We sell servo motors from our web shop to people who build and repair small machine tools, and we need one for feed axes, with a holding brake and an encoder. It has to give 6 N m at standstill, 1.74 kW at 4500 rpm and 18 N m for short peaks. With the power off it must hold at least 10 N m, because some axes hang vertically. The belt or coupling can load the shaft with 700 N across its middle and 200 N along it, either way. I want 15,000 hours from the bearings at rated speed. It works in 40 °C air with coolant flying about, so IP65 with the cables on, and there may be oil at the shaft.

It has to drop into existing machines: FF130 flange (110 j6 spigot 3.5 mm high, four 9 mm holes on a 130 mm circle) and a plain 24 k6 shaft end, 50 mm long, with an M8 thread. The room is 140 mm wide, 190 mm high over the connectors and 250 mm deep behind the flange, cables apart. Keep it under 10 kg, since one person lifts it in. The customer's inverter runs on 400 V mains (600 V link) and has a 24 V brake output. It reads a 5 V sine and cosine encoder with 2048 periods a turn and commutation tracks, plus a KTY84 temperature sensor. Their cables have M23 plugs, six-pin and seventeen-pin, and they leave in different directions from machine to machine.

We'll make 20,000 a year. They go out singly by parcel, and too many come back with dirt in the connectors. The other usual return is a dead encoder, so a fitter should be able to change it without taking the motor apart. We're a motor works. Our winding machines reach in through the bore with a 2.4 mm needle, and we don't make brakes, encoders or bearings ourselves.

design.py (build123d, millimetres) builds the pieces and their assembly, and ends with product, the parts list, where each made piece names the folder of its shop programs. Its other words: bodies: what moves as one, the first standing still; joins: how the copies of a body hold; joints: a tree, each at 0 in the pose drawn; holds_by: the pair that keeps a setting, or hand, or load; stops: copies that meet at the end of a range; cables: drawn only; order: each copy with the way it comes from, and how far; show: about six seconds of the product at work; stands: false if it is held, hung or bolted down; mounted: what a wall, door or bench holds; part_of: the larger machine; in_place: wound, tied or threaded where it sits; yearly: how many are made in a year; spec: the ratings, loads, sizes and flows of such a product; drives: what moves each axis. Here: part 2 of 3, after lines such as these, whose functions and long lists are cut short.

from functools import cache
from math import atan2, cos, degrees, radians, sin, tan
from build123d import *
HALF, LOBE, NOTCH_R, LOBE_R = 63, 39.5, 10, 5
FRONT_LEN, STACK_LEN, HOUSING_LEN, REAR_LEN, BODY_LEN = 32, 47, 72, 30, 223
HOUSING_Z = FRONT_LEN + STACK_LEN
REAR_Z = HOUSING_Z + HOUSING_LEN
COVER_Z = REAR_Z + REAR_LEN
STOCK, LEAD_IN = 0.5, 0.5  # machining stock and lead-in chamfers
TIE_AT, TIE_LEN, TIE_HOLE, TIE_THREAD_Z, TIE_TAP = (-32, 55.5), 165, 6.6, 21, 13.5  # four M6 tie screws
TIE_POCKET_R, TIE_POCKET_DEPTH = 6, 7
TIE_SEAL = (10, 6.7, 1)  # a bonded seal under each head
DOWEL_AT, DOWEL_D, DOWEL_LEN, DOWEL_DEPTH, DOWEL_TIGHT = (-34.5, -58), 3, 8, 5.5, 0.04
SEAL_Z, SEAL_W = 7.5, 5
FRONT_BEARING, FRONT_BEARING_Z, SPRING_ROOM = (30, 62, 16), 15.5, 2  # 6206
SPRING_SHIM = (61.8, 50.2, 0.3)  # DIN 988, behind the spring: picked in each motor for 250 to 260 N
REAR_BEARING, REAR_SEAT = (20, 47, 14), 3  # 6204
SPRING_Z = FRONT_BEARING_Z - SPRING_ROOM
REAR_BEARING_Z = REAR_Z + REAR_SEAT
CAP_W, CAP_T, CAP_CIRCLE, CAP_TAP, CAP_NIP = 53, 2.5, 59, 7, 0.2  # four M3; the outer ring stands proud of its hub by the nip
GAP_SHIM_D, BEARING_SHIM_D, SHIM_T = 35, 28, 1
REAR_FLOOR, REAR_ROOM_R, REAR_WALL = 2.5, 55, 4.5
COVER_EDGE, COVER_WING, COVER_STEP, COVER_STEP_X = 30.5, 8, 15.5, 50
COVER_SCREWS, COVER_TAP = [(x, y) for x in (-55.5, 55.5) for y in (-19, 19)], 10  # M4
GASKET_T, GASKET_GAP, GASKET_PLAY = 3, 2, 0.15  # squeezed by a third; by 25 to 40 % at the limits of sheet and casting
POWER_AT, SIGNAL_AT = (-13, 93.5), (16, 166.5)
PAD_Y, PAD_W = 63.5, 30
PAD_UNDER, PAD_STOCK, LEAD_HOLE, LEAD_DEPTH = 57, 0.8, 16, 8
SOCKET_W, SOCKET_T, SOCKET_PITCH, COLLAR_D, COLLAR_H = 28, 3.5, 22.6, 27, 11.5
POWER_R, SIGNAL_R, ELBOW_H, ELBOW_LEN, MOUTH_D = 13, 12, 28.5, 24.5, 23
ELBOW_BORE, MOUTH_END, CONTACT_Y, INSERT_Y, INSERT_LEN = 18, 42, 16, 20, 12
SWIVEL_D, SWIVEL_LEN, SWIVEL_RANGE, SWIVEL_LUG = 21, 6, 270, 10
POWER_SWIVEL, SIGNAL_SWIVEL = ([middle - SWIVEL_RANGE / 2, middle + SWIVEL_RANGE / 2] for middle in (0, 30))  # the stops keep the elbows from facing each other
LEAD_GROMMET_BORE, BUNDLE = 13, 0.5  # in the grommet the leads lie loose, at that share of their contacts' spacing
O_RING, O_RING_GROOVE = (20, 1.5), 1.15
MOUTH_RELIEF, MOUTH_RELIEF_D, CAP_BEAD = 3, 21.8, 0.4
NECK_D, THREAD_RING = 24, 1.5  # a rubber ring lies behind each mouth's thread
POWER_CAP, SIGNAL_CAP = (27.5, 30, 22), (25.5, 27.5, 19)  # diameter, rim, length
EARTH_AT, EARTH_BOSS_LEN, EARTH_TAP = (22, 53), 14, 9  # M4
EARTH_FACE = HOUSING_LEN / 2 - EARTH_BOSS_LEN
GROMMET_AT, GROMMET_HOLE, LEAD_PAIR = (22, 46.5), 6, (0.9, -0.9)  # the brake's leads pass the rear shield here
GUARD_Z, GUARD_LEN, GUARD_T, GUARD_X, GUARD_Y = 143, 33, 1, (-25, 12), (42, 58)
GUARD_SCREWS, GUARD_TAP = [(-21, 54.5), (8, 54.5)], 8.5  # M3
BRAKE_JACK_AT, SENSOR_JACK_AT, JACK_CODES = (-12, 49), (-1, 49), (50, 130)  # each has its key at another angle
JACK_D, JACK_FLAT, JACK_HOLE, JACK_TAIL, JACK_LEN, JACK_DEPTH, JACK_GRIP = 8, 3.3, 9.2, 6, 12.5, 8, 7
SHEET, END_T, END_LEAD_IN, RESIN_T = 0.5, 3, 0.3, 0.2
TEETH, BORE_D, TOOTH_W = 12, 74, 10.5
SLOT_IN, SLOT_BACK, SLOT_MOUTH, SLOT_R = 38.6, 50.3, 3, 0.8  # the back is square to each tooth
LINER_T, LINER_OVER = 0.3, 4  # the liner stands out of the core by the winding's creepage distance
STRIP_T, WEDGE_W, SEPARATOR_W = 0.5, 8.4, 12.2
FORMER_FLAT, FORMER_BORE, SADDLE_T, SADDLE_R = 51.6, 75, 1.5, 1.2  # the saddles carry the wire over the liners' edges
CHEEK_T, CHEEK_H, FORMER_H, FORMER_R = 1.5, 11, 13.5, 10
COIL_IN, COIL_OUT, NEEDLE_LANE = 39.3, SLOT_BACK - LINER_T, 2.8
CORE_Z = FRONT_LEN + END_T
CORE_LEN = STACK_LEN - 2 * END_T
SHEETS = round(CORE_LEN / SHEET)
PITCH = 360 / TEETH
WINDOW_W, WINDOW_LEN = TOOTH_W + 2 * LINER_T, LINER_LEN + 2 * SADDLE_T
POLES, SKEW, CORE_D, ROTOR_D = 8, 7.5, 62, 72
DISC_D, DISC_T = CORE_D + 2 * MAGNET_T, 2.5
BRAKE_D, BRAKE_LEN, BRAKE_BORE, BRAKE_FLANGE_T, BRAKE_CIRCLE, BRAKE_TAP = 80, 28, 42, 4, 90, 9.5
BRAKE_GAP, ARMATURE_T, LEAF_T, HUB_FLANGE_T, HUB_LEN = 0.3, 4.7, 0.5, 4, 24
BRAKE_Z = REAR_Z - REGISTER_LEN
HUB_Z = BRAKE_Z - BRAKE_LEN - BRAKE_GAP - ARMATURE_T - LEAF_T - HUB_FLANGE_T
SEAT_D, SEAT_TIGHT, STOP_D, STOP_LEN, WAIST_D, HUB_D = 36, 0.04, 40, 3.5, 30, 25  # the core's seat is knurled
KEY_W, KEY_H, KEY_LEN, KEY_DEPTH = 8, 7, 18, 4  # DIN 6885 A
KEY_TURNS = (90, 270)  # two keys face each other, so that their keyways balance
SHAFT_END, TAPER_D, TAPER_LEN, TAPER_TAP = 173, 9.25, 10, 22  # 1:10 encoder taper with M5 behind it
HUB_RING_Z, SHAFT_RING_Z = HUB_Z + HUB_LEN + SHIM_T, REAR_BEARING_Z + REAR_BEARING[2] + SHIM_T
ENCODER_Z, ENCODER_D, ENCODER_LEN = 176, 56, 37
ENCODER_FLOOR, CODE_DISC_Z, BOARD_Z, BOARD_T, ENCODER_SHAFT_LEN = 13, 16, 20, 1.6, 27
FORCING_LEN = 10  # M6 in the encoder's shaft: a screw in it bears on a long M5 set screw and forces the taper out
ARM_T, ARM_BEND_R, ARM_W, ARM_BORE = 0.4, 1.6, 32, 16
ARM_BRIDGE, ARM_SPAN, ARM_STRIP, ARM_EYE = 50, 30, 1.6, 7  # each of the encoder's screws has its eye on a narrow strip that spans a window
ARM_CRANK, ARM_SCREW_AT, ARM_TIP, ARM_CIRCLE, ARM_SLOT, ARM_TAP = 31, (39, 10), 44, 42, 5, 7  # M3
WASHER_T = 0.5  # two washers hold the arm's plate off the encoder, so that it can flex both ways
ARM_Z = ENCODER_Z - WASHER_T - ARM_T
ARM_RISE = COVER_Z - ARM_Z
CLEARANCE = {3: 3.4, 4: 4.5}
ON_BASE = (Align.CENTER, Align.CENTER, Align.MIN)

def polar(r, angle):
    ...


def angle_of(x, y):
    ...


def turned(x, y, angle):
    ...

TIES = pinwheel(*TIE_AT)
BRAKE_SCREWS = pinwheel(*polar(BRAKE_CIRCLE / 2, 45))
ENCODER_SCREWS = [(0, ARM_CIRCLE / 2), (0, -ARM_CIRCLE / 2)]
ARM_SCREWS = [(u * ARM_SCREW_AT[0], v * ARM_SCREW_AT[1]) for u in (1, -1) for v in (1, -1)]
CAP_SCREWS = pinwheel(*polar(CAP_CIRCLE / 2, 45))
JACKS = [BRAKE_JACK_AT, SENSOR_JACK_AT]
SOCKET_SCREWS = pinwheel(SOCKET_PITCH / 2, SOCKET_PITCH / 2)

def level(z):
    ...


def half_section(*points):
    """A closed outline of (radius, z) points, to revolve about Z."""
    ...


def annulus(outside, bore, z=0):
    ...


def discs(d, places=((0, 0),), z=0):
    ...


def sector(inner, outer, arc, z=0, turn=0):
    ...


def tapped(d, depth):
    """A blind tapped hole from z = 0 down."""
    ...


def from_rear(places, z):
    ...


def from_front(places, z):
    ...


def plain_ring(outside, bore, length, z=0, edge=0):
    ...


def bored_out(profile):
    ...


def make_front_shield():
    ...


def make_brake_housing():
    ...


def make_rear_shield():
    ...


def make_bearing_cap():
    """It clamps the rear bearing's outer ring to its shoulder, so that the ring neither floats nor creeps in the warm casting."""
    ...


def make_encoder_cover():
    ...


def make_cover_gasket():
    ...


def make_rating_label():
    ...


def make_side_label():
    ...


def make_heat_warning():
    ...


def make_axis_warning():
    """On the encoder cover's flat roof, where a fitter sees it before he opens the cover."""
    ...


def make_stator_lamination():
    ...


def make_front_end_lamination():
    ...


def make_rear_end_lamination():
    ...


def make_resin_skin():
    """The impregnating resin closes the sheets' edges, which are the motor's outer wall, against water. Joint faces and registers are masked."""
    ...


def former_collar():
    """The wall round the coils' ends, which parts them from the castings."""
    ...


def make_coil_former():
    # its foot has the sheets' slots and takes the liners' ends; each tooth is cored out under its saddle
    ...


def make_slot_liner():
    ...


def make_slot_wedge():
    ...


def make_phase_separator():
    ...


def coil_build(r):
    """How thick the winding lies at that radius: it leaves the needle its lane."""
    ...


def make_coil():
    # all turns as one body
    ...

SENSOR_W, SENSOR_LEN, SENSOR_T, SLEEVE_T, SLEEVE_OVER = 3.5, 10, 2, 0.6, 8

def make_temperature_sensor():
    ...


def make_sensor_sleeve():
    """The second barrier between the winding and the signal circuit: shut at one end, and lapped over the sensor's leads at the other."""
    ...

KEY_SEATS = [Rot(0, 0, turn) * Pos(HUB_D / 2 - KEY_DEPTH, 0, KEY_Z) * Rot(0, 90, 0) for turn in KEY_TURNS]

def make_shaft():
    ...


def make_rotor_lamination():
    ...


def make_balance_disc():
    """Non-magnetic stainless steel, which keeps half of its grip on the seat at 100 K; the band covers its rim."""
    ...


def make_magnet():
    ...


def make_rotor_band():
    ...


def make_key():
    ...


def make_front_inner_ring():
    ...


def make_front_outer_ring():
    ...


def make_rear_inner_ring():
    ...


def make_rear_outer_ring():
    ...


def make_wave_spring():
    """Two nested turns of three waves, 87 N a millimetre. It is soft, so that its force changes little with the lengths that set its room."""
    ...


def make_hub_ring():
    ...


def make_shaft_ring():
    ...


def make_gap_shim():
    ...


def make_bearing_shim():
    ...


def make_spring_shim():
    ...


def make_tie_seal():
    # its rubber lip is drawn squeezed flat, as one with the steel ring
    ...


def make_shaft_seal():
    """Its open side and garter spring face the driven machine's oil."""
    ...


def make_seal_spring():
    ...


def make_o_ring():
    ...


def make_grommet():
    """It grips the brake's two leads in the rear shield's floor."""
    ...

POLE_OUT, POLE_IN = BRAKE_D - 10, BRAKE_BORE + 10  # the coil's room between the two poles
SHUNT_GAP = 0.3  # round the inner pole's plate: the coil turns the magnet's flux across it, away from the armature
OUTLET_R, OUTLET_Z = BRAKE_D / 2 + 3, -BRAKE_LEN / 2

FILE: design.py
def make_brake_outlet():
    """The insulating block through which the coil's two leads leave the yoke."""
    with BuildPart() as outlet:
        extrude(sector(POLE_OUT / 2, OUTLET_R, 18, OUTLET_Z - 3, angle_of(*GROMMET_AT)), 6, dir=(0, 0, 1))
    return outlet.part


def make_brake_yoke():
    with BuildPart() as yoke:
        with BuildSketch():
            Circle(BRAKE_CIRCLE / 2 + 5)
            Rectangle(BRAKE_D + 2, BRAKE_D + 2, mode=Mode.INTERSECT)
            Circle(BRAKE_BORE / 2, mode=Mode.SUBTRACT)
            add(discs(CLEARANCE[4], BRAKE_SCREWS), mode=Mode.SUBTRACT)
        extrude(amount=-BRAKE_FLANGE_T)
        extrude(annulus(BRAKE_D, POLE_OUT), -BRAKE_LEN)
        extrude(annulus(REAR_BEARING[1] - 0.05, BRAKE_BORE), 2)
        chamfer(yoke.faces().sort_by(Axis.Z)[-1].outer_wire().edges(), LEAD_IN)
        add(make_brake_outlet(), mode=Mode.SUBTRACT)
    return yoke.part


def make_brake_magnet():
    return plain_ring(POLE_OUT - 4, BRAKE_BORE, -3, -BRAKE_FLANGE_T)


def make_brake_pole():
    with BuildPart() as pole:
        extrude(annulus(POLE_OUT - 2 * SHUNT_GAP, BRAKE_BORE, -BRAKE_FLANGE_T - 3), -3)
        extrude(annulus(POLE_IN, BRAKE_BORE, -BRAKE_LEN), BRAKE_LEN - BRAKE_FLANGE_T - 3)
    return pole.part


def make_brake_coil():
    return plain_ring(POLE_OUT, POLE_IN, 16, 2 - BRAKE_LEN)


def make_brake_hub():
    with BuildPart() as hub:
        extrude(annulus(POLE_OUT, HUB_D), HUB_FLANGE_T)
        extrude(annulus(BRAKE_BORE - 6, HUB_D), HUB_LEN)
        chamfer(hub.faces().sort_by(Axis.Z)[0].inner_wires()[0].edges(), LEAD_IN)
        with Locations(*[Rot(0, 0, turn) for turn in KEY_TURNS]):
            Box(HUB_D / 2 + KEY_H - KEY_DEPTH + 0.3, KEY_W + 0.02, HUB_LEN, align=(Align.MIN, Align.CENTER, Align.MIN), mode=Mode.SUBTRACT)
    return hub.part


def make_brake_diaphragm():
    return plain_ring(POLE_OUT, BRAKE_BORE + 6, LEAF_T, HUB_FLANGE_T)


def make_brake_armature():
    return plain_ring(BRAKE_D, BRAKE_BORE, ARMATURE_T, HUB_FLANGE_T + LEAF_T)


# ---------------------------------------------------------------- encoder (z = 0 on its front face)

PLUG_AT = (0, 19, BOARD_Z + BOARD_T + 4)  # the floor of the board's socket
PLUG_LEN = 11


def make_encoder_body():
    with BuildPart() as body:
        extrude(annulus(ENCODER_D, 21), ENCODER_FLOOR)
        extrude(annulus(ENCODER_D, ENCODER_D - 7), BOARD_Z)
        with Locations(*from_front(ENCODER_SCREWS, 0)):
            add(tapped(3, ARM_TAP), mode=Mode.SUBTRACT)
        # the light source's lens
        extrude(discs(7, [(18, 0)], ENCODER_FLOOR), 2)
    return body.part


def make_encoder_bearing():
    return plain_ring(21, 12.06, 5, edge=0.3)


def make_encoder_shaft():
    gauge, grip = SHAFT_END - ENCODER_Z, TAPER_LEN - 1
    with BuildPart() as shaft:
        revolve(half_section((2.7, gauge - grip), (TAPER_D / 2 - grip / 20, gauge - grip), (TAPER_D / 2 + 0.1, gauge + 2), (6, gauge + 2),
                             (6, CODE_DISC_Z - 2), (10, CODE_DISC_Z - 2), (10, CODE_DISC_Z), (6, CODE_DISC_Z),
                             (6, ENCODER_SHAFT_LEN), (2.7, ENCODER_SHAFT_LEN)), Axis.Z)
        extrude(discs(6, z=ENCODER_SHAFT_LEN), -FORCING_LEN, mode=Mode.SUBTRACT)
    return shaft.part


def make_code_disc():
    return plain_ring(44, 12, 1, CODE_DISC_Z)


def plug_section(play):
    """A keyed outline, on the floor of the encoder's socket."""
    with BuildSketch(Plane(PLUG_AT, x_dir=(-1, 0, 0), z_dir=(0, 1, 0))) as section:
        Rectangle(14 + play, 5 + play)
        with Locations((0, 2.5)):
            Rectangle(3 + play, 1.4 + play)
    return section.sketch


def make_encoder_board():
    top = BOARD_Z + BOARD_T
    with BuildPart() as board:
        extrude(annulus(ENCODER_D - 3, 16, BOARD_Z), BOARD_T)
        # the detector faces the disc; amplifiers and the 14-pin socket stand behind
        with Locations((18, 0, BOARD_Z - 1)):
            Box(7, 9, 2)
        with Locations(level(top)):
            with PolarLocations(17, 3, 180, 270):
                Box(6, 10, 1.6, align=ON_BASE)
        with Locations((0, PLUG_AT[1] + 1.5, top)):
            Box(18, 7, 8, align=ON_BASE)
        extrude(plug_section(0), 6, mode=Mode.SUBTRACT)
    return board.part


def make_encoder_cap():
    with BuildPart() as cap:
        extrude(annulus(ENCODER_D, ENCODER_D - 2.4, BOARD_Z), ENCODER_LEN - BOARD_Z)
        extrude(annulus(ENCODER_D, 10, ENCODER_LEN), -1.2)
        chamfer(cap.faces().sort_by(Axis.Z)[-1].outer_wire().edges(), 0.8)
        extrude(plug_section(2), 12, mode=Mode.SUBTRACT)
    return cap.part


def make_encoder_plug():
    with BuildPart() as plug:
        extrude(plug_section(0.02), PLUG_LEN)
        chamfer(plug.faces().sort_by(Axis.Y)[0].edges(), 0.3)
    return plug.part


def make_torque_arm():
    """A plate with two cranked wings, each kept from rocking by two screws. It holds the encoder against turning, and lets it follow the shaft:
    the cranks give along X, the strips along Y, and both along the axis."""
    with BuildPart() as arm:
        with BuildSketch(Plane.XZ) as edge:
            Polygon((0, 0), (ARM_CRANK + ARM_T, 0), (ARM_CRANK + ARM_T, ARM_RISE), (ARM_TIP, ARM_RISE), (ARM_TIP, ARM_RISE + ARM_T),
                    (ARM_CRANK, ARM_RISE + ARM_T), (ARM_CRANK, ARM_T), (0, ARM_T), align=None)
            for x, z, r in ((ARM_T, 0, ARM_T), (0, ARM_T, 0), (ARM_T, ARM_RISE, 0), (0, ARM_RISE + ARM_T, ARM_T)):
                fillet(edge.vertices().sort_by_distance((ARM_CRANK + x, z, 0))[0], ARM_BEND_R + r)
            mirror(about=Plane.YZ)
        extrude(amount=ARM_CIRCLE, both=True)
        extrude(arm_plan(0), ARM_RISE + ARM_T, mode=Mode.INTERSECT)
    return arm.part


def arm_plan(stretch):
    """The torque arm seen along the shaft; its flat blank has wings that are longer by stretch."""
    window = (ARM_CIRCLE - ARM_STRIP - ARM_W) / 2
    with BuildSketch() as plan:
        Rectangle(ARM_BRIDGE, ARM_CIRCLE + ARM_STRIP)
        Rectangle(2 * (ARM_TIP + stretch), ARM_W)
        fillet(plan.vertices(), 2)
        with GridLocations(0, ARM_W + window, 1, 2):
            RectangleRounded(ARM_SPAN, window, 1.5, mode=Mode.SUBTRACT)
        add(discs(ARM_EYE, ENCODER_SCREWS))
        fillet([v for v in plan.vertices() if ARM_EYE / 4 < abs(v.X) < ARM_EYE / 2], 1)
        Circle(ARM_BORE / 2, mode=Mode.SUBTRACT)
        add(discs(CLEARANCE[3], ENCODER_SCREWS), mode=Mode.SUBTRACT)
        # the slots trim the encoder's zero by 3.5 degrees either way, once its taper is tight
        for x, y in ARM_SCREWS:
            with Locations((x + (stretch if x > 0 else -stretch), y)):
                SlotCenterToCenter(ARM_SLOT, CLEARANCE[3], rotation=angle_of(x, y) + 90, mode=Mode.SUBTRACT)
    return plan.sketch


# ---------------------------------------------------------------- connectors (Z up from the pad, mouth toward +Y)

MOUTH = Plane((0, 0, ELBOW_H), x_dir=(-1, 0, 0), z_dir=(0, 1, 0))
POWER_PINS = [polar(5, 150 - 60 * k) for k in range(6)]  # both inserts are numbered clockwise, seen on the pins
SIGNAL_PINS = [polar(6.5, 90 - 360 / 11 * (k + 0.5)) for k in range(11)] + [polar(3.2, 90 - 72 * k) for k in range(5)] + [(0, 0)]
# Contact numbers of the M23 size 1 servo power cable and of the 17-pin sine and cosine encoder cable
PHASE_CONTACTS, EARTH_CONTACT, BRAKE_CONTACTS, SENSOR_CONTACTS, SPARE_CONTACT = (1, 2, 6), 3, (4, 5), (8, 9), 17
POWER_PIN_D, SIGNAL_PIN_D = 2, 1
POWER_LEAD_D, BRAKE_LEAD_D, SENSOR_LEAD_D, SIGNAL_LEAD_D, LINK_D = 2, 1.5, 1.2, 0.8, 1.3


def make_connector_base():
    seat = COLLAR_H - SWIVEL_LEN
    with BuildPart() as base:
        with BuildSketch():
            RectangleRounded(SOCKET_W, SOCKET_W, 2.7)
        extrude(amount=SOCKET_T)
        revolve(bored_out([(SOCKET_W / 2 - 0.1, SOCKET_T), (COLLAR_D / 2 - 0.7, COLLAR_H - 3.5), (COLLAR_D / 2, COLLAR_H - 2.8),
                           (COLLAR_D / 2, COLLAR_H - 0.6), (COLLAR_D / 2 - 0.6, COLLAR_H)]), Axis.Z)
        extrude(discs(6, SOCKET_SCREWS, SOCKET_T), COLLAR_H, mode=Mode.SUBTRACT)
        extrude(discs(3.2, SOCKET_SCREWS), SOCKET_T, mode=Mode.SUBTRACT)
        revolve(bored_out([(ELBOW_BORE / 2, 0), (ELBOW_BORE / 2, seat), (SWIVEL_D / 2, seat), (SWIVEL_D / 2, COLLAR_H)]), Axis.Z, mode=Mode.SUBTRACT)
        # the O-ring's groove, and the track that limits the swivel
        extrude(annulus(sum(O_RING) + 2.1, sum(O_RING) - 2.1), O_RING_GROOVE, mode=Mode.SUBTRACT)
        extrude(sector(ELBOW_BORE / 2, 11.8, SWIVEL_RANGE + SWIVEL_LUG, COLLAR_H, 90), 2.2, dir=(0, 0, -1), mode=Mode.SUBTRACT)
    return base.part


def connector_elbow(r, swivel):
    facets = [(r, 0.2 * r), (0.92 * r, 0.5 * r), (0.68 * r, 0.8 * r), (0.35 * r, r)]
    roof = facets + [(-x, y) for x, y in reversed(facets)]
    with BuildPart() as elbow:
        # a faceted barrel, whose rounded back stands proud of the neck like a shield
        with BuildSketch(MOUTH):
            Polygon(*roof, *[(-x, -y) for x, y in roof], align=None)
        extrude(amount=ELBOW_LEN, both=True)
        with BuildSketch():
            Circle(r + 0.7)
            Rectangle(2 * r + 1.4, ELBOW_LEN - THREAD_RING, align=(Align.CENTER, Align.MIN))
        extrude(amount=ELBOW_H + r, mode=Mode.INTERSECT)
        extrude(discs(NECK_D - 0.2, z=COLLAR_H), ELBOW_H - COLLAR_H)
        with BuildSketch(MOUTH):
            Circle(MOUTH_RELIEF_D / 2)
        extrude(amount=MOUTH_END)
        with BuildSketch(MOUTH.offset(MOUTH_END)):
            Circle(MOUTH_D / 2)
        extrude(amount=ELBOW_LEN + MOUTH_RELIEF - MOUTH_END)
        # a grip rib on each side, two lugs at the foot, and the key mark on top
        with BuildSketch(MOUTH.offset(10)):
            RectangleRounded(2 * r + 2, 14, 3)
        extrude(amount=2)
        extrude(discs(3, [polar(NECK_D / 2 - 0.2, a) for a in (-140, -40)], COLLAR_H), ELBOW_H - COLLAR_H - r / 2)
        with Locations((0, ELBOW_LEN - 5, ELBOW_H + r)):
            Box(4, 2.5, 1)
        # swivel spigot, stop lug and the way for the leads
        extrude(discs(SWIVEL_D, z=COLLAR_H), 0.2 - SWIVEL_LEN)
        extrude(sector(ELBOW_BORE / 2, 11.6, SWIVEL_LUG, COLLAR_H, 90 - sum(swivel) / 2), 2, dir=(0, 0, -1))
        extrude(discs(ELBOW_BORE), ELBOW_H + 6, mode=Mode.SUBTRACT)
        with BuildSketch(MOUTH):
            Circle(ELBOW_BORE / 2 + 1)
        extrude(amount=MOUTH_END, mode=Mode.SUBTRACT)
    return elbow.part


def make_power_elbow():
    return connector_elbow(POWER_R, POWER_SWIVEL)


def make_signal_elbow():
    return connector_elbow(SIGNAL_R, SIGNAL_SWIVEL)


def make_thread_ring():
    with BuildPart() as ring:
        Torus((MOUTH_RELIEF_D + THREAD_RING) / 2, THREAD_RING / 2)
    return ring.part


def connector_insert(pins, d):
    with BuildPart() as insert:
        Cylinder(ELBOW_BORE / 2 + 1, INSERT_LEN, align=ON_BASE)
        extrude(discs(d, pins), INSERT_LEN, mode=Mode.SUBTRACT)
    return insert.part


def contact(d):
    with BuildPart() as pin:
        Cylinder(d / 2, MOUTH_END - CONTACT_Y - 2, align=ON_BASE)
        chamfer(pin.edges().sort_by(Axis.Z)[-1], d / 4)
        Cylinder(d / 2 + 0.5, INSERT_Y - CONTACT_Y, align=ON_BASE)
    return pin.part


def make_power_insert():
    return connector_insert(POWER_PINS, POWER_PIN_D)


def make_signal_insert():
    return connector_insert(SIGNAL_PINS, SIGNAL_PIN_D)


def make_power_contact():
    return contact(POWER_PIN_D)


def make_signal_contact():
    return contact(SIGNAL_PIN_D)


def make_lead_grommet():
    """It lines the lead hole and grips no lead. It is slit, and goes round the leads once their plugs have passed the hole."""
    r, wall = LEAD_HOLE / 2 + 0.2, PAD_Y - PAD_UNDER
    with BuildPart() as grommet:
        revolve(half_section((LEAD_GROMMET_BORE / 2, -LEAD_DEPTH), (r - 0.4, -LEAD_DEPTH), (r + 0.4, -wall), (r, -wall),
                             (r, 0), (r + 0.6, 0), (r + 0.6, 1), (LEAD_GROMMET_BORE / 2, 1)), Axis.Z)
        Box(LEAD_HOLE, 0.2, 2 * LEAD_DEPTH, align=(Align.MIN, Align.CENTER, Align.CENTER), mode=Mode.SUBTRACT)
    return grommet.part


def transport_cap(d, rim, length):
    """A bead, ramped both ways, snaps into the relief behind the mouth's thread."""
    bore, floor = MOUTH_D / 2 + 0.05, length - 1.5
    with BuildPart() as cap:
        with BuildSketch(Plane.XZ) as section:
            Polygon((bore + LEAD_IN, 0), (d / 2, 0), (d / 2 + 0.4, length - 7), (rim / 2, length), (0, length), (0, floor), (bore, floor),
                    (bore, MOUTH_RELIEF), (MOUTH_D / 2 - CAP_BEAD, MOUTH_RELIEF - 1), align=None)
            fillet(section.vertices().sort_by(Axis.X)[-1], 1)
        revolve(axis=Axis.Z)
    return cap.part


def make_power_cap():
    return transport_cap(*POWER_CAP)


def make_signal_cap():
    return transport_cap(*SIGNAL_CAP)


LUG_T, LUG_LEN = 0.8, 12


def make_earth_lug():
    with BuildPart() as lug:
        with BuildSketch():
            Circle(4)
            Rectangle(LUG_LEN, 3, align=(Align.MAX, Align.CENTER))
            Circle(2.15, mode=Mode.SUBTRACT)
        extrude(amount=LUG_T)
        with BuildSketch(Plane.YZ.offset(-LUG_LEN)):
            with Locations((0, 2)):
                Circle(1.8)
        extrude(amount=6)
    return lug.part


# ---------------------------------------------------------------- plugs inside the motor (guard and sockets: z = 0 on the guard's bosses)

def jack_section(d, play=0, z=0):
    """Round with a flat below."""
    with BuildSketch(level(z)) as section:
        Circle((d + play) / 2)
        with Locations((0, -JACK_FLAT - play / 2)):
            Rectangle(d, d, align=(Align.CENTER, Align.MAX), mode=Mode.SUBTRACT)
    return section.sketch


def guard_flange():
    with BuildSketch() as flange:
        with Locations((GUARD_X[0], GUARD_Y[0])):
            Rectangle(GUARD_X[1] - GUARD_X[0], GUARD_Y[1] - GUARD_Y[0], align=(Align.MIN, Align.MIN))
        fillet(flange.vertices().group_by(Axis.Y)[-1], 2)
        add(discs(CLEARANCE[3], GUARD_SCREWS), mode=Mode.SUBTRACT)
        with Locations(*JACKS):
            add(jack_section(JACK_D, 0.1), mode=Mode.SUBTRACT)
    return flange.sketch


def make_lead_guard():
    with BuildPart() as guard:
        extrude(guard_flange(), GUARD_T)
        with Locations((GUARD_X[0], GUARD_Y[0])):
            Box(GUARD_X[1] - GUARD_X[0], GUARD_T, GUARD_LEN, align=(Align.MIN, Align.MIN, Align.MAX))
        fillet(guard.edges().filter_by(Axis.Y).group_by(Axis.Z)[0], 2)
        for inset, radius in ((0, 2 * GUARD_T), (GUARD_T, GUARD_T)):
            fillet(guard.edges().filter_by(Axis.X).sort_by_distance((0, GUARD_Y[0] + inset, GUARD_T - inset))[0], radius)
    return guard.part


def jack_nose(code, play):
    """The plug's nose, with the groove for its socket's key."""
    with BuildSketch(level(JACK_LEN)) as nose:
        add(jack_section(JACK_D - 1.6, play))
        with Locations((0, 0.8 - JACK_FLAT - play / 2)):
            Rectangle(JACK_D, JACK_D, align=(Align.CENTER, Align.MAX), mode=Mode.SUBTRACT)
        with PolarLocations(JACK_D / 2 - 0.8, 1, code):
            Rectangle(1.6 - play, 1.2 - play, mode=Mode.SUBTRACT)
    return nose.sketch


def jack(code):
    """A two-pole socket that snaps into the guard from the leads' side: a collar before the sheet, and a sprung ear at each side behind it."""
    r, ear, catch = JACK_D / 2, 0.45, GUARD_T + 0.05
    with BuildPart() as socket:
        extrude(jack_section(JACK_D, z=-JACK_TAIL), JACK_TAIL + JACK_LEN)
        chamfer(socket.faces().sort_by(Axis.Z)[-1].edges(), 0.3)
        extrude(jack_section(JACK_D + 2), -1.5)
        with BuildSketch(Plane.XZ):
            Polygon((-r - ear, catch), (r + ear, catch), (r - 0.2, catch + 3), (0.2 - r, catch + 3), align=None)
        extrude(amount=1, both=True)
        # the ears give into slits
        with Locations((0, 0, catch - GUARD_T)), GridLocations(JACK_D - 2.4, 0, 2, 1):
            Box(0.8, JACK_D / 2, JACK_LEN - JACK_DEPTH, align=ON_BASE, mode=Mode.SUBTRACT)
        extrude(jack_nose(code, 0), -JACK_DEPTH, mode=Mode.SUBTRACT)
    return socket.part


def jack_plug(code):
    with BuildPart() as plug:
        extrude(jack_nose(code, 0.02), 0.5 - JACK_DEPTH)
        extrude(jack_section(JACK_D, z=JACK_LEN), JACK_GRIP)
    return plug.part


def make_brake_socket():
    return jack(JACK_CODES[0])


def make_brake_plug():
    return jack_plug(JACK_CODES[0])


def make_sensor_socket():
    return jack(JACK_CODES[1])


def make_sensor_plug():
    return jack_plug(JACK_CODES[1])


# The phases' socket sits on the rear former's collar, over one tooth: X runs along that tooth, and z = 0 is on the core
PHASE_AT, PHASE_PITCH, PHASE_W, PHASE_DEPTH, PHASE_GRIP = (47.3, -3, FORMER_H + 9.5), 4.5, 5, 8, 6
PHASE_MOUTH = Plane(PHASE_AT, x_dir=(1, 0, 0), z_dir=(0, -1, 0))


def phase_section(play):
    """Three poles in a row, and a key."""
    with BuildSketch(PHASE_MOUTH) as section:
        Rectangle(PHASE_W + play, 3 * PHASE_PITCH + play)
        with Locations((-PHASE_W / 2, PHASE_PITCH / 2)):
            Rectangle(1 + play, 1.5 + play)
    return section.sketch


def make_phase_socket():
    with BuildPart() as socket:
        with BuildSketch(PHASE_MOUTH):
            Rectangle(PHASE_W + 2.6, 3 * PHASE_PITCH + 2)
        extrude(amount=-PHASE_DEPTH - PHASE_GRIP)
        # its foot straddles the collar
        with BuildSketch(Plane.XZ.offset(-PHASE_AT[1])):
            inner, outer = COIL_OUT - 1.2, FORMER_FLAT + 1.2
            Polygon((inner, FORMER_H - 1.4), (COIL_OUT + 0.5, FORMER_H - 1.4), (COIL_OUT + 0.5, FORMER_H - 7), (outer, FORMER_H - 7),
                    (outer, FORMER_H + 2.5), (inner, FORMER_H + 2.5), align=None)
        extrude(amount=-PHASE_DEPTH - PHASE_GRIP)
        with Locations(Rot(0, 0, PITCH / 2)):
            add(former_collar(), mode=Mode.SUBTRACT)
        extrude(phase_section(0), -PHASE_DEPTH, mode=Mode.SUBTRACT)
    return socket.part


def make_phase_plug():
    with BuildPart() as plug:
        extrude(phase_section(0.02), -PHASE_DEPTH)
        extrude(phase_section(0.02), PHASE_GRIP)
        chamfer(plug.faces().sort_by(Axis.Y)[-1].edges(), 0.2)
    return plug.part


# ---------------------------------------------------------------- fasteners

def cap_screw(d, length):
    """ISO 4762."""
    head, key = {3: (5.5, 2.5), 4: (7, 3), 5: (8.5, 4), 6: (10, 5)}[d]
    with BuildPart() as screw:
        Cylinder(head / 2, d, align=ON_BASE)
        extrude(discs(d), -length)
        ends = screw.edges().filter_by(GeomType.CIRCLE).sort_by(Axis.Z)
        chamfer([ends[0], ends[-1]], d / 10)
        with BuildSketch(level(d)):
            RegularPolygon(key / 2, 6, major_radius=False)
        extrude(amount=-0.55 * d, mode=Mode.SUBTRACT)
    return screw.part


def make_arm_washer():
    return plain_ring(7, 3.2, WASHER_T)


def make_earth_washer():
    # a spring washer, drawn flat
    return plain_ring(9, 4.3, WASHER_T)


def make_dowel():
    """ISO 8752, as it lies in its holes."""
    with BuildPart() as dowel:
        extrude(annulus(DOWEL_D + DOWEL_TIGHT, 0.6 * DOWEL_D), DOWEL_LEN)
        chamfer(dowel.edges().filter_by(GeomType.CIRCLE).group_by(SortBy.RADIUS)[-1], 0.3)
        Box(DOWEL_D, 0.3, DOWEL_LEN, align=(Align.MIN, Align.CENTER, Align.MIN), mode=Mode.SUBTRACT)
    return dowel.part


# ---------------------------------------------------------------- assembly

MOTOR = Plane((0, 0, HALF), x_dir=(-1, 0, 0), z_dir=(0, 1, 0)).location
CORE_MID = CORE_Z + CORE_LEN / 2
COIL_MID = (COIL_IN + COIL_OUT) / 2
SLOTS = [PITCH * k for k in range(TEETH)]
SENSOR_TOOTH, SOCKET_TOOTH = 1, 5
PHASE_TURN = PITCH * (SOCKET_TOOTH + 0.5)


def station(z, turn=0):
    return MOTOR * Pos(0, 0, z) * Rot(0, 0, turn)


def point(x, y, z):
    """A point of the motor, in the product's frame."""
    return [-x, z, HALF + y]


def coil_end(r):
    """The station of a coil's rear surface at that radius."""
    return CORE_MID + WINDOW_LEN / 2 + coil_build(r)


POWER, SIGNAL = (Pos(*point(x, PAD_Y, z)) for x, z in (POWER_AT, SIGNAL_AT))
SENSOR = Rot(0, 0, PITCH * (SENSOR_TOOTH + 0.5)) * Pos(COIL_MID, 0, coil_end(COIL_MID)) * Rot(0, -PITCH / 2, 0) * Pos(0, 0, SLEEVE_T)
PHASES = Pos(0, 0, CORE_Z + CORE_LEN) * Rot(0, 0, PHASE_TURN)
EARTH = from_front([EARTH_AT], HOUSING_Z + EARTH_FACE)[0]
CAP_Z = REAR_BEARING_Z + REAR_BEARING[2]

if __name__ == "__main__":
    stator_sheet, rotor_sheet, key = make_stator_lamination(), make_rotor_lamination(), make_key()
    former, liner, wedge, separator, coil = make_coil_former(), make_slot_liner(), make_slot_wedge(), make_phase_separator(), make_coil()
    disc, magnet, dowel, encoder_bearing = make_balance_disc(), make_magnet(), make_dowel(), make_encoder_bearing()
    base, o_ring, shim, tie_seal, washer = make_connector_base(), make_o_ring(), make_gap_shim(), make_tie_seal(), make_arm_washer()
    power_contact, signal_contact, lead_grommet = make_power_contact(), make_signal_contact(), make_lead_grommet()
    m3x6, m3x8, m4x12, m4x16, tie_screw = cap_screw(3, 6), cap_screw(3, 8), cap_screw(4, 12), cap_screw(4, 16), cap_screw(6, TIE_LEN)
    mouth, thread_ring = MOUTH.location, make_thread_ring()
    assembly = Compound(children=[
        station(0) * make_front_shield(),  # Front shield-1
        station(HOUSING_Z) * make_brake_housing(),  # Brake housing-1
        station(REAR_Z) * make_rear_shield(),  # Rear shield-1
        station(COVER_Z + GASKET_GAP - GASKET_T) * make_cover_gasket(),  # Cover gasket-1
        station(COVER_Z) * make_encoder_cover(),  # Encoder cover-1

        station(FRONT_LEN) * make_front_end_lamination(),  # Front end lamination-1
        station(CORE_Z + CORE_LEN) * make_rear_end_lamination(),  # Rear end lamination-1
        *[station(CORE_Z + SHEET * k) * stator_sheet for k in range(SHEETS)],  # Stator lamination
        station(FRONT_LEN) * make_resin_skin(),  # Stator resin-1
        station(CORE_Z) * Rot(180, 0, 0) * former,  # Coil former-1
        station(CORE_Z + CORE_LEN) * former,  # Coil former-2
        *[station(CORE_MID, a) * liner for a in SLOTS],  # Slot liner
        *[station(CORE_MID, a + PITCH / 2) * coil for a in SLOTS],  # Stator coil
        *[station(CORE_MID, a) * Pos(SLOT_IN + LINER_T, 0) * Rot(0, 90, 0) * wedge for a in SLOTS],  # Slot wedge
        *[station(CORE_MID, a) * Pos(SLOT_IN + LINER_T + STRIP_T + SEPARATOR_W / 2, STRIP_T / 2) * Rot(90, 0, 0) * separator for a in SLOTS],  # Phase separator
        MOTOR * SENSOR * make_temperature_sensor(),  # Temperature sensor-1
        MOTOR * SENSOR * make_sensor_sleeve(),  # Sensor sleeve-1
        MOTOR * PHASES * make_phase_socket(),  # Phase socket-1
        MOTOR * PHASES * make_phase_plug(),  # Phase plug-1
        station(0) * make_shaft(),  # Shaft-1
        *[station(CORE_Z + SHEET * k, SKEW * (k >= SHEETS / 2)) * rotor_sheet for k in range(SHEETS)],  # Rotor lamination
        *[station(z) * disc for z in (CORE_Z - DISC_T, CORE_Z + CORE_LEN)],  # Balance disc
        *[station(z, turn + 360 / POLES * k) * magnet for z, turn in ((CORE_Z, 0), (CORE_MID, SKEW)) for k in range(POLES)],  # Rotor magnet
        station(CORE_Z - DISC_T) * make_rotor_band(),  # Rotor band-1
        station(FRONT_BEARING_Z) * make_front_inner_ring(),  # Front bearing inner ring-1
        station(FRONT_BEARING_Z) * make_front_outer_ring(),  # Front bearing outer ring-1
        station(REAR_BEARING_Z) * make_rear_inner_ring(),  # Rear bearing inner ring-1
        station(REAR_BEARING_Z) * make_rear_outer_ring(),  # Rear bearing outer ring-1
        station(SPRING_Z) * make_spring_shim(),  # Spring shim-1
        station(SPRING_Z + (SPRING_ROOM + SPRING_SHIM[2]) / 2) * make_wave_spring(),  # Wave spring-1
        station(SEAL_Z) * make_shaft_seal(),  # Shaft seal-1
        station(SEAL_Z) * make_seal_spring(),  # Seal spring-1
        station(CAP_Z) * make_bearing_cap(),  # Bearing cap-1
        station(CAP_Z) * make_bearing_shim(),  # Bearing shim-1
        station(HUB_RING_Z) * make_hub_ring(),  # Hub circlip-1
        station(SHAFT_RING_Z) * make_shaft_ring(),  # Shaft circlip-1
        *[station(HUB_Z + z) * shim for z in (-SHIM_T, HUB_LEN)],  # Gap shim
        *[MOTOR * seat * key for seat in KEY_SEATS],  # Key
        station(BRAKE_Z) * make_brake_yoke(),  # Brake yoke-1
        station(BRAKE_Z) * make_brake_magnet(),  # Brake magnet-1
        station(BRAKE_Z) * make_brake_pole(),  # Brake pole-1
        station(BRAKE_Z) * make_brake_coil(),  # Brake coil-1
        station(BRAKE_Z) * make_brake_outlet(),  # Brake lead outlet-1
        station(HUB_Z) * make_brake_hub(),  # Brake hub-1
        station(HUB_Z) * make_brake_diaphragm(),  # Brake diaphragm-1
        station(HUB_Z) * make_brake_armature(),  # Brake armature-1
        station(ENCODER_Z) * make_encoder_body(),  # Encoder body-1
        *[station(ENCODER_Z + z) * encoder_bearing for z in (0, ENCODER_FLOOR - 5)],  # Encoder bearing
        station(ENCODER_Z) * make_encoder_shaft(),  # Encoder shaft-1
        station(ENCODER_Z) * make_code_disc(),  # Code disc-1
        station(ENCODER_Z) * make_encoder_board(),  # Encoder board-1
        station(ENCODER_Z) * make_encoder_cap(),  # Encoder cap-1
        station(ENCODER_Z) * make_encoder_plug(),  # Encoder plug-1
        station(ARM_Z) * make_torque_arm(),  # Torque arm-1
        *[MOTOR * place * washer for place in from_front(ENCODER_SCREWS, ENCODER_Z) + from_rear(ARM_SCREWS, COVER_Z + ARM_T)],  # Arm washer
        POWER * base,  # Power connector base-1
        POWER * make_power_elbow(),  # Power connector elbow-1
        POWER * mouth * Pos(0, 0, INSERT_Y) * make_power_insert(),  # Power insert-1
        *[POWER * mouth * place * power_contact for place in from_rear(POWER_PINS, CONTACT_Y)],  # Power contact
        SIGNAL * base,  # Signal connector base-1
        SIGNAL * make_signal_elbow(),  # Signal connector elbow-1
        SIGNAL * mouth * Pos(0, 0, INSERT_Y) * make_signal_insert(),  # Signal insert-1
        *[SIGNAL * mouth * place * signal_contact for place in from_rear(SIGNAL_PINS, CONTACT_Y)],  # Signal contact
        POWER * mouth * Pos(0, 0, ELBOW_LEN) * make_power_cap(),  # Power cap-1
        SIGNAL * mouth * Pos(0, 0, ELBOW_LEN) * make_signal_cap(),  # Signal cap-1
        *[seat * Pos(0, 0, O_RING_GROOVE / 2) * o_ring for seat in (POWER, SIGNAL)],  # O-ring
        POWER * mouth * Pos(0, 0, ELBOW_LEN - THREAD_RING / 2) * thread_ring,  # Power thread ring-1
        SIGNAL * mouth * Pos(0, 0, ELBOW_LEN - THREAD_RING / 2) * thread_ring,  # Signal thread ring-1
        *[seat * lead_grommet for seat in (POWER, SIGNAL)],  # Lead grommet
        station(BRAKE_Z) * Pos(*GROMMET_AT) * make_grommet(),  # Grommet-1
        station(GUARD_Z) * make_lead_guard(),  # Lead guard-1
        station(GUARD_Z) * Pos(*BRAKE_JACK_AT) * make_brake_socket(),  # Brake socket-1
        station(GUARD_Z) * Pos(*BRAKE_JACK_AT) * make_brake_plug(),  # Brake plug-1
        station(GUARD_Z) * Pos(*SENSOR_JACK_AT) * make_sensor_socket(),  # Sensor socket-1
        station(GUARD_Z) * Pos(*SENSOR_JACK_AT) * make_sensor_plug(),  # Sensor plug-1
        MOTOR * EARTH * make_earth_lug(),  # Earth lug-1
        MOTOR * EARTH * Pos(0, 0, LUG_T) * make_earth_washer(),  # Earth washer-1
        MOTOR * EARTH * Pos(0, 0, LUG_T + WASHER_T) * cap_screw(4, 8),  # Earth screw-1
        *[station(z) * Pos(*DOWEL_AT) * dowel for z in (FRONT_LEN - DOWEL_DEPTH, HOUSING_Z + DOWEL_DEPTH - DOWEL_LEN, REAR_Z + DOWEL_DEPTH - DOWEL_LEN)],  # Dowel
        *[MOTOR * place * tie_seal for place in from_rear(TIES, COVER_Z - TIE_POCKET_DEPTH)],  # Tie seal
        *[MOTOR * place * tie_screw for place in from_rear(TIES, COVER_Z - TIE_POCKET_DEPTH + TIE_SEAL[2])],  # Tie screw
        *[MOTOR * place * m4x12 for place in from_front(BRAKE_SCREWS, BRAKE_Z - BRAKE_FLANGE_T)],  # Brake screw
        *[MOTOR * place * m3x8 for place in from_rear(CAP_SCREWS, CAP_Z + CAP_T)],  # Cap screw
        *[MOTOR * place * m3x8 for place in from_rear(GUARD_SCREWS, GUARD_Z + GUARD_T)],  # Guard screw
        station(ENCODER_Z + ENCODER_SHAFT_LEN) * cap_screw(5, 50),  # Taper screw-1
        *[MOTOR * place * m3x6 for place in from_front(ENCODER_SCREWS, ARM_Z) + from_rear(ARM_SCREWS, COVER_Z + ARM_T + WASHER_T)],  # Arm screw
        *[MOTOR * place * m4x16 for place in from_rear(COVER_SCREWS, COVER_Z + COVER_WING)],  # Cover screw
        *[seat * Pos(x, y, SOCKET_T) * m3x8 for seat in (POWER, SIGNAL) for x, y in SOCKET_SCREWS],  # Connector screw
        Pos(*point(0, HALF, 54.5)) * make_rating_label(),  # Rating label-1
        Pos(*point(HALF, -25.5, 50)) * Rot(0, -90, 0) * make_side_label(),  # Side label-1
        Pos(*point(HALF, 5, 50)) * Rot(0, -90, 0) * make_heat_warning(),  # Heat warning-1
        station(BODY_LEN) * make_axis_warning(),  # Axis warning-1
    ])


# ---------------------------------------------------------------- product

def copies(name, last, first=1):
    return [f"{name}-{k}" for k in range(first, last + 1)]


def made(folder, material, finish, **more):
    return {"folder": folder, "material": material, "finish": finish, **more}


def bought(name, material, finish, grams, **more):
    return {"bought": name, "material": material, "finish": finish, "grams": grams, **more}


REAR, FRONT, ABOVE, BELOW = [0, 1, 0], [0, -1, 0], [0, 0, 1], [0, 0, -1]


def put(names, way, travel):
    return {"put": [names] if isinstance(names, str) else names, "from": way, "travel": travel}


def heading(x, y, z):
    """A direction or a move in the motor, in the product's frame."""
    return [-x, z, y]


def via(place, way, body="frame"):
    """A point of a lead and its direction there, both in the motor's frame."""
    return [body, point(*place), heading(*Vector(way).normalized())]


def via_on(seat, place, way):
    """The same, in the frame of a piece."""
    return via((seat * Pos(*place)).position, (seat * Pos(*way)).position - seat.position)


def around(r, angle, z, way=1, rise=0):
    """A lead that runs round the shaft."""
    return via((*polar(r, angle), z), (*polar(way, angle + 90), rise))


def lead(d, colour, *through):
    return {"d": d, "finish": f"{colour} plastic", "through": list(through)}


def to_contact(connector, pin, body):
    """Loose through a connector's grommet, round its elbow and into the crimp of a contact. The swivel twists 26 of its length,
    and draws up to 2 from the bow in which every lead lies below the grommet."""
    (x, z), (u, v), axis, bend = connector, pin, PAD_Y + ELBOW_H, 11.5
    return [via((x + BUNDLE * u, PAD_Y - LEAD_DEPTH - 1, z - BUNDLE * v), (0, 1, 0)), via((x + u, axis - bend, z - v), (0, 1, 0), body),
            *(via((x + u, axis + v, z + along), (0, 0, 1), body) for along in (bend, CONTACT_Y))]


def to_power(number):
    return to_contact(POWER_AT, POWER_PINS[number - 1], "power elbow")


def to_signal(pin):
    return to_contact(SIGNAL_AT, pin, "signal elbow")


COIL_START, COIL_FINISH = COIL_OUT - 2, COIL_IN + 1.5  # where a coil's wire comes and leaves
LINK_Z = coil_end(COIL_OUT) + 2.8
JACK_FRONT, JACK_BACK = GUARD_Z - JACK_TAIL, GUARD_Z + JACK_LEN + JACK_GRIP
FIRST_COIL, SLEEVED = SOCKET_TOOTH + 1, "#d8c9a0"


def over_coil(tooth, r, z, way=1, rise=0):
    return around(r, PITCH * (tooth + 0.5), z, way, rise)


def coil_link(tooth, span, end):
    """A sleeved wire from a coil's finish to the coil that lies span teeth further on."""
    over = [over_coil(tooth + k + 0.5, COIL_FINISH + (end - COIL_FINISH) * (k + 0.5) / span, LINK_Z) for k in range(span)]
    return lead(LINK_D, SLEEVED, over_coil(tooth, COIL_FINISH, coil_end(COIL_FINISH), rise=0.5), *over, over_coil(tooth + span, end, coil_end(end), rise=-0.5))


def pole(phase, along):
    """Where a phase's lead enters the phase socket or its plug."""
    return via_on(PHASES, (PHASE_AT[0], PHASE_AT[1] + along, PHASE_AT[2] + PHASE_PITCH * (phase - 1)), (0, -1, 0))


def coil_start(phase):
    """The sleeved start of a phase's first coil, to the phase socket."""
    z = CORE_Z + CORE_LEN + PHASE_AT[2] + PHASE_PITCH * (phase - 1)
    over = [over_coil(FIRST_COIL + phase - 0.75, COIL_START - 1, z - 1, -1, 0.2)] if phase else []
    return lead(LINK_D, SLEEVED, over_coil(FIRST_COIL + phase, COIL_START, coil_end(COIL_START), -1, 1), *over, pole(phase, PHASE_DEPTH + PHASE_GRIP))


def phase_lead(phase, colour):
    bow = CORE_Z + CORE_LEN + PHASE_AT[2] + PHASE_PITCH * (phase - 1) + 5
    return lead(POWER_LEAD_D, colour, pole(phase, -PHASE_GRIP), around(45, 128, bow, -1), *to_power(PHASE_CONTACTS[phase]))


def brake_supply(k, colour):
    """From the brake socket, over the guard and through a dip to its contact."""
    (x, y), side = BRAKE_JACK_AT, -LEAD_PAIR[k]
    return lead(BRAKE_LEAD_D, colour, via((x + side, y, JACK_FRONT), (0, 0, -1)), via((x + side - 7, y - 2, GUARD_Z - GUARD_LEN + 10), (0, 0, -1)),
                via((x + side - 2, GUARD_Y[0], POWER_AT[1] + 9), (0.2, 0, -1)), *to_power(BRAKE_CONTACTS[k]))


def brake_lead(k, colour):
    """From the brake's coil, through the grommet and under the signal leads to the brake plug."""
    (x, y), side, turn = GROMMET_AT, LEAD_PAIR[k], angle_of(*GROMMET_AT)
    outlet = turned(OUTLET_R, -side, turn)
    return lead(BRAKE_LEAD_D, colour, via((*outlet, BRAKE_Z + OUTLET_Z), (*polar(1, turn), 0)),
                *(via((x + side, y, z), (0, 0, 1)) for z in (BRAKE_Z - 4, REAR_Z + REAR_FLOOR + 2)),
                via((x - 11, y - 9, JACK_BACK + 4 + side), (-1, -0.2, 0.5)), via((BRAKE_JACK_AT[0] + 8, y - 6, JACK_BACK + 10 + side), (-1, 0.7, 0)),
                via((BRAKE_JACK_AT[0] - side, BRAKE_JACK_AT[1], JACK_BACK), (0, 0, -1)))


def earth_lead():
    x, y, z = EARTH_AT[0] - LUG_LEN, EARTH_AT[1], HOUSING_Z + EARTH_FACE - 2
    return lead(POWER_LEAD_D, "#7fb52a", via((x, y, z), (-1, 0, 0)), via((x - 13.5, y - 7, z - 2), (-1, 0, -0.4)), *to_power(EARTH_CONTACT))


def sensor_lead(k, colour):
    """From the sensor, out of its sleeve and in a bow over the guard to the sensor socket."""
    (x, y), side = SENSOR_JACK_AT, LEAD_PAIR[k]
    return lead(SENSOR_LEAD_D, colour, *(via_on(SENSOR, (side, SENSOR_LEN / 2 + along, SENSOR_T / 2), (0, 1, 0)) for along in (0, SLEEVE_OVER)),
                via((x + 16 + side, y - 4, LINK_Z + 6), (-0.5, 0, 1)), via((x + 4 + side, y - 6, GUARD_Z - GUARD_LEN - 4), (-0.3, 0.2, 1)),
                via((x + 9 + side, y - 2, GUARD_Z - GUARD_LEN + 11), (0, 0, 1)), via((x + side, y, JACK_FRONT), (0, 0, 1)))


def sensor_signal(k, colour):
    """From the sensor plug, through a bow to its contact."""
    (x, y), side = SENSOR_JACK_AT, LEAD_PAIR[k]
    return lead(SENSOR_LEAD_D, colour, via((x + side, y, JACK_BACK), (0, 0, 1)), via((x + 7, y - 3 + side, JACK_BACK + 7), (1, 0, 0)),
                *to_signal(SIGNAL_PINS[SENSOR_CONTACTS[k] - 1]))


def encoder_harness():
    """Fourteen cores from the plug's two rows, forward in a bow over the encoder and up to their contacts."""
    pins = sorted(pin for number, pin in enumerate(SIGNAL_PINS, 1) if number not in (*SENSOR_CONTACTS, SPARE_CONTACT))
    columns = [sorted(pins[k:k + 2], key=lambda pin: -pin[1]) for k in range(0, len(pins), 2)]
    return [lead(SIGNAL_LEAD_D, ("grey", "yellow")[row], via((1.8 * (column - 3), PLUG_AT[1] + PLUG_LEN, ENCODER_Z + PLUG_AT[2] + 2 * row - 1), (0, 1, 0)),
                 via((0.7 * u, 48 - 0.7 * v, COVER_Z + 10), (0.3, 0, -1)), via((SIGNAL_AT[0] - 3 + 0.6 * u, 44 - 0.6 * v, COVER_Z - 6), (0.7, 0, -1)),
                 *to_signal((u, v)))
            for column, pair in enumerate(columns) for row, (u, v) in enumerate(pair)]


STACK = ["Front end lamination-1", *copies("Stator lamination", SHEETS), "Rear end lamination-1"]
CORE, MAGNETS, DISCS = copies("Rotor lamination", SHEETS), copies("Rotor magnet", 2 * POLES), copies("Balance disc", 2)
LINERS, COILS, WEDGES, SEPARATORS = (copies(name, TEETH) for name in ("Slot liner", "Stator coil", "Slot wedge", "Phase separator"))
BRAKE_BODY = ["Brake yoke-1", "Brake magnet-1", "Brake pole-1", "Brake coil-1", "Brake lead outlet-1"]
BRAKE_ROTOR = ["Brake hub-1", "Brake diaphragm-1", "Brake armature-1"]
ENCODER_BODY = ["Encoder body-1", *copies("Encoder bearing", 2), "Encoder board-1", "Encoder cap-1"]
ENCODER_ROTOR = ["Encoder shaft-1", "Code disc-1"]
POWER_ELBOW = ["Power connector elbow-1", "Power insert-1", "Power thread ring-1", *copies("Power contact", len(POWER_PINS))]
SIGNAL_ELBOW = ["Signal connector elbow-1", "Signal insert-1", "Signal thread ring-1", *copies("Signal contact", len(SIGNAL_PINS))]
LOCKED = [(["Taper screw-1"], "Shaft-1"), (copies("Tie screw", 4), "Front shield-1"), (copies("Arm screw", 2), "Encoder body-1"),
          (copies("Connector screw", 4) + copies("Guard screw", 2), "Brake housing-1"),
          (copies("Brake screw", 4) + copies("Cap screw", 4) + copies("Arm screw", 6, 3) + copies("Cover screw", 4) + copies("Connector screw", 8, 5),
           "Rear shield-1")]
SECTION_JOINTS = [("Front shield-1", STACK[0]), ("Brake housing-1", STACK[-1]), ("Rear shield-1", "Brake housing-1")]
SWIVELS = [("Power", POWER_AT, POWER_SWIVEL), ("Signal", SIGNAL_AT, SIGNAL_SWIVEL)]
PHASE_PLUG_WAY = [heading(*polar(PHASE_DEPTH + 1, PHASE_TURN - 90), 0), heading(*polar(-25, PHASE_TURN), 0), heading(0, 0, HOUSING_LEN)]

BRAKE = "permanent-magnet holding brake 13 N m, 24 V 0.8 A, magnet half"
ARMATURE = "armature half of the holding brake, riveted to its hub, bore 25"
ENCODER = "optical encoder, 2048 sine and cosine periods with commutation tracks, 5 V 0.13 A, taper 1:10 with M6 forcing thread"
POWER_SOCKET = "M23 swivel angle connector with friction lock, 6 pins, 630 V 28 A"
SIGNAL_SOCKET = "M23 swivel angle connector with friction lock, 17 pins, signal"
FRONT_BALL_BEARING, REAR_BALL_BEARING = "sealed ball bearing 6206-2RZ C3, 30 x 62 x 16", "sealed ball bearing 6204-2RZ C3, 20 x 47 x 14"
SHAFT_SEAL = "radial shaft seal 30 x 52 x 5, FKM, with garter spring"
CAST = "aluminium A380"
ELECTRICAL = "electrical steel M400-50A"  # with an insulating coat on both faces
FORMER_PLASTIC = "PPS-GF40"  # it bears the class F winding's heat for good, and is V0 by nature
PLUG_PLASTIC = "PA66 V0"  # heat-stabilised, for 125 C: the motor's inside is too hot for plain PA6, as its castings are for NBR
INSULATION = "PET"

product = {
    "name": "Synchronous servo motor, 6 N m, 4500 rpm, with holding brake and encoder",
    "yearly": 20000,
    "pieces": {
        "Front shield": made("front_shield", CAST, "aluminium"),
        "Brake housing": made("brake_housing", CAST, "aluminium"),
        "Rear shield": made("rear_shield", CAST, "aluminium"),
        "Encoder cover": made("encoder_cover", CAST, "aluminium"),
        "Cover gasket": made("cover_gasket", "foam", "black rubber"),  # closed-cell ECH sponge, which bears oil and 135 C, self-adhesive on one side
        "Bearing cap": made("bearing_cap", "structural steel S355", "zinc steel"),
        "Lead guard": made("lead_guard", "aluminium 5052-H32", "aluminium"),
        "Front end lamination": made("front_end_lamination", "steel DC01", "steel"),
        "Rear end lamination": made("rear_end_lamination", "steel DC01", "steel"),
        "Stator lamination": made("stator_lamination", ELECTRICAL, "steel"),
        "Rotor lamination": made("rotor_lamination", ELECTRICAL, "steel"),
        "Coil former": made("coil_former", FORMER_PLASTIC, "black plastic"),
        "Slot liner": made("slot_liner", INSULATION, "#e9e2c8 plastic"),
        "Slot wedge": made("slot_wedge", INSULATION, "#e9e2c8 plastic"),
        "Phase separator": made("phase_separator", INSULATION, "#e9e2c8 plastic"),
        "Shaft": made("shaft", "steel C45", "steel"),
        "Balance disc": made("balance_disc", "stainless steel 304", "stainless steel"),
        "Torque arm": made("torque_arm", "stainless spring steel 301", "stainless steel"),
        "Rating label": made("rating_label", "PET", "#c9cc28 plastic"),
        "Side label": made("side_label", "PET", "#d6c27a plastic"),
        # wire, resin and banding tape are bought in bulk; the maker winds, dips and bakes them in place
        "Stator coil": bought("enamelled copper wire 0.9, class F, 48 turns", "copper", "copper", 39),
        "Stator resin": bought("impregnating resin, class F", "resin", "#8a8d86 paint", 6),
        "Temperature sensor": bought("temperature sensor KTY84-130 in a shrunk sleeve, with double-insulated leads", "PET", "white plastic", 0.15),
        "Sensor sleeve": bought("acrylic-coated glass sleeving, 0.6 wall, 4 kV, class F", "glass fibre", "#b5482f plastic", 0.2),
        "Rotor magnet": bought("NdFeB arc magnet N38UH, nickel-plated", "NdFeB", "nickel", 15),
        "Rotor band": bought("resin-filled glass banding tape", "glass fibre", "#cfc79a plastic", 8),
        "Front bearing inner ring": bought(FRONT_BALL_BEARING, "bearing steel 100Cr6", "steel", 65),
        "Front bearing outer ring": bought(FRONT_BALL_BEARING, "bearing steel 100Cr6", "steel", 135),
        "Rear bearing inner ring": bought(REAR_BALL_BEARING, "bearing steel 100Cr6", "steel", 35),
        "Rear bearing outer ring": bought(REAR_BALL_BEARING, "bearing steel 100Cr6", "steel", 71),
        "Wave spring": bought("nested wave spring washer 50 x 61 x 0.55, two turns, free height 4.6, 252 N at 1.7", "spring steel", "blackened steel", 8.3, flexible=True),
        "Shaft seal": bought(SHAFT_SEAL, "rubber FKM", "black rubber", 9),
        "Seal spring": bought(SHAFT_SEAL, "stainless steel 304", "stainless steel", 0.7),
        # the circlips flex only while pliers fit them
        "Hub circlip": bought("circlip DIN 471 25 x 1.2", "spring steel", "blackened steel", 2, flexible=True),
        "Shaft circlip": bought("circlip DIN 471 20 x 1.2", "spring steel", "blackened steel", 1.3, flexible=True),
        "Gap shim": bought("shim ring DIN 988 25 x 35, 0.5 to 1.5 thick as the gap needs", "steel", "steel", 3.7),
        "Bearing shim": bought("shim ring DIN 988 20 x 28, 0.9 to 1.2 thick as the circlip needs", "steel", "steel", 2.3),
        "Spring shim": bought("shim ring DIN 988 50 x 62, 0.1 to 0.6 thick as the wave spring needs", "steel", "steel", 2.4),
        "Key": bought("parallel key DIN 6885 A 8 x 7 x 18", "steel C45", "steel", 7),
        "Brake yoke": bought(BRAKE, "steel", "zinc steel", 380),
        "Brake magnet": bought(BRAKE, "NdFeB", "nickel", 45),
        "Brake pole": bought(BRAKE, "steel", "zinc steel", 155),
        "Brake coil": bought(BRAKE, "copper", "copper", 130),
        "Brake lead outlet": bought(BRAKE, PLUG_PLASTIC, "black plastic", 0.7),
        "Brake hub": bought(ARMATURE, "steel", "blackened steel", 180),
        "Brake diaphragm": bought(ARMATURE, "spring steel", "steel", 8),
        "Brake armature": bought(ARMATURE, "steel", "steel", 134),
        "Encoder body": bought(ENCODER, "aluminium", "aluminium", 85,
                               threads=[{"male": False, "d": 3, "pitch": 0.5, "from": [x, y, 0], "to": [x, y, ARM_TAP]} for x, y in ENCODER_SCREWS]),
        "Encoder bearing": bought(ENCODER, "steel", "steel", 6),
        "Encoder shaft": bought(ENCODER, "steel", "stainless steel", 26),
        "Code disc": bought(ENCODER, "glass", "clear", 4),
        "Encoder board": bought(ENCODER, "FR4", "#1f7a3a plastic", 10),
        "Encoder cap": bought(ENCODER, "aluminium", "aluminium", 16),
        "Encoder plug": bought("keyed crimp plug, 14 pins", PLUG_PLASTIC, "white plastic", 2),
        "Phase socket": bought("keyed crimp socket with a clip foot, 3 poles, 600 V 20 A, class F", FORMER_PLASTIC, "white plastic", 3),
        "Phase plug": bought("keyed crimp plug with latch, 3 poles, 600 V 20 A", "PA6-GF30 V0", "white plastic", 2),
        "Brake socket": bought("snap-in panel socket, 2 poles, key A, 250 V 3 A", PLUG_PLASTIC, "black plastic", 1),
        "Brake plug": bought("crimp plug with latch, 2 poles, key A, 250 V 3 A", PLUG_PLASTIC, "black plastic", 1),
        "Sensor socket": bought("snap-in panel socket, 2 poles, key B, 250 V 3 A", PLUG_PLASTIC, "white plastic", 1),
        "Sensor plug": bought("crimp plug with latch, 2 poles, key B, 250 V 3 A", PLUG_PLASTIC, "white plastic", 1),
        "Power connector base": bought(POWER_SOCKET, "zinc", "nickel", 24),
        "Power connector elbow": bought(POWER_SOCKET, "zinc", "nickel", 70),
        "Power insert": bought(POWER_SOCKET, "PA6-GF30 V0", "#c8452d plastic", 5),
        "Power thread ring": bought(POWER_SOCKET, "rubber FKM", "black rubber", 0.2),
        "Power contact": bought(POWER_SOCKET, "brass", "gold", 0.8),
        "Signal connector base": bought(SIGNAL_SOCKET, "zinc", "nickel", 24),
        "Signal connector elbow": bought(SIGNAL_SOCKET, "zinc", "nickel", 70),
        "Signal insert": bought(SIGNAL_SOCKET, "PA6-GF30 V0", "black plastic", 5),
        "Signal thread ring": bought(SIGNAL_SOCKET, "rubber FKM", "black rubber", 0.2),
        "Signal contact": bought(SIGNAL_SOCKET, "brass", "gold", 0.2),
        "Power cap": bought("push-on dust cap for an M23 power socket", "LDPE", "#e4e8e6 plastic", 5),
        "Signal cap": bought("push-on dust cap for an M23 signal socket", "LDPE", "#e4e8e6 plastic", 3),
        "Heat warning": bought("self-adhesive hot-surface sign ISO 7010 W017, 25 x 25", "PET", "#f2c200 plastic", 0.17),
        "Axis warning": bought("self-adhesive label 60 x 30, printed: prop a hanging axis and uncouple the motor before you open this cover",
                               "PET", "#f2c200 plastic", 0.48),
        "O-ring": {"bought": "ORING 20x1.5", "material": "rubber FKM"},
        "Grommet": bought("grommet for a 6 hole in a 5 wall, two leads", "silicone", "black rubber", 0.3),
        "Lead grommet": bought("slit open grommet for a 16 hole, bore 13", "silicone", "black rubber", 0.9),
        "Earth lug": bought("crimp ring terminal M4, 1.5 mm2", "copper", "tin", 1),
        "Earth washer": {"bought": "DIN137 M4"},
        "Earth screw": {"bought": "ISO4762 M4x8", "finish": "zinc steel"},
        "Dowel": bought("slotted spring pin ISO 8752 3 x 8, zinc-plated", "spring steel", "zinc steel", 0.3),
        "Tie seal": bought("bonded sealing washer 6.7 x 10 x 1, FKM lip", "steel", "zinc steel", 0.3),
        "Tie screw": bought("socket head tie screw M6, 165 long, 8.8", "bolt steel 23MnB4", "blackened steel", 38,
                            threads=[{"male": True, "d": 6, "pitch": 1, "from": [0, 0, 24 - TIE_LEN], "to": [0, 0, -TIE_LEN]}]),
        "Brake screw": {"bought": "ISO4762 M4x12"},
        "Cap screw": {"bought": "ISO4762 M3x8"},
        "Guard screw": {"bought": "ISO4762 M3x8"},
        "Taper screw": {"bought": "ISO4762 M5x50"},
        "Arm washer": {"bought": "ISO7089 M3"},
        "Arm screw": {"bought": "ISO4762 M3x6"},
        "Cover screw": {"bought": "ISO4762 M4x16", "finish": "zinc steel"},
        "Connector screw": {"bought": "ISO4762 M3x8", "finish": "zinc steel"},
    },
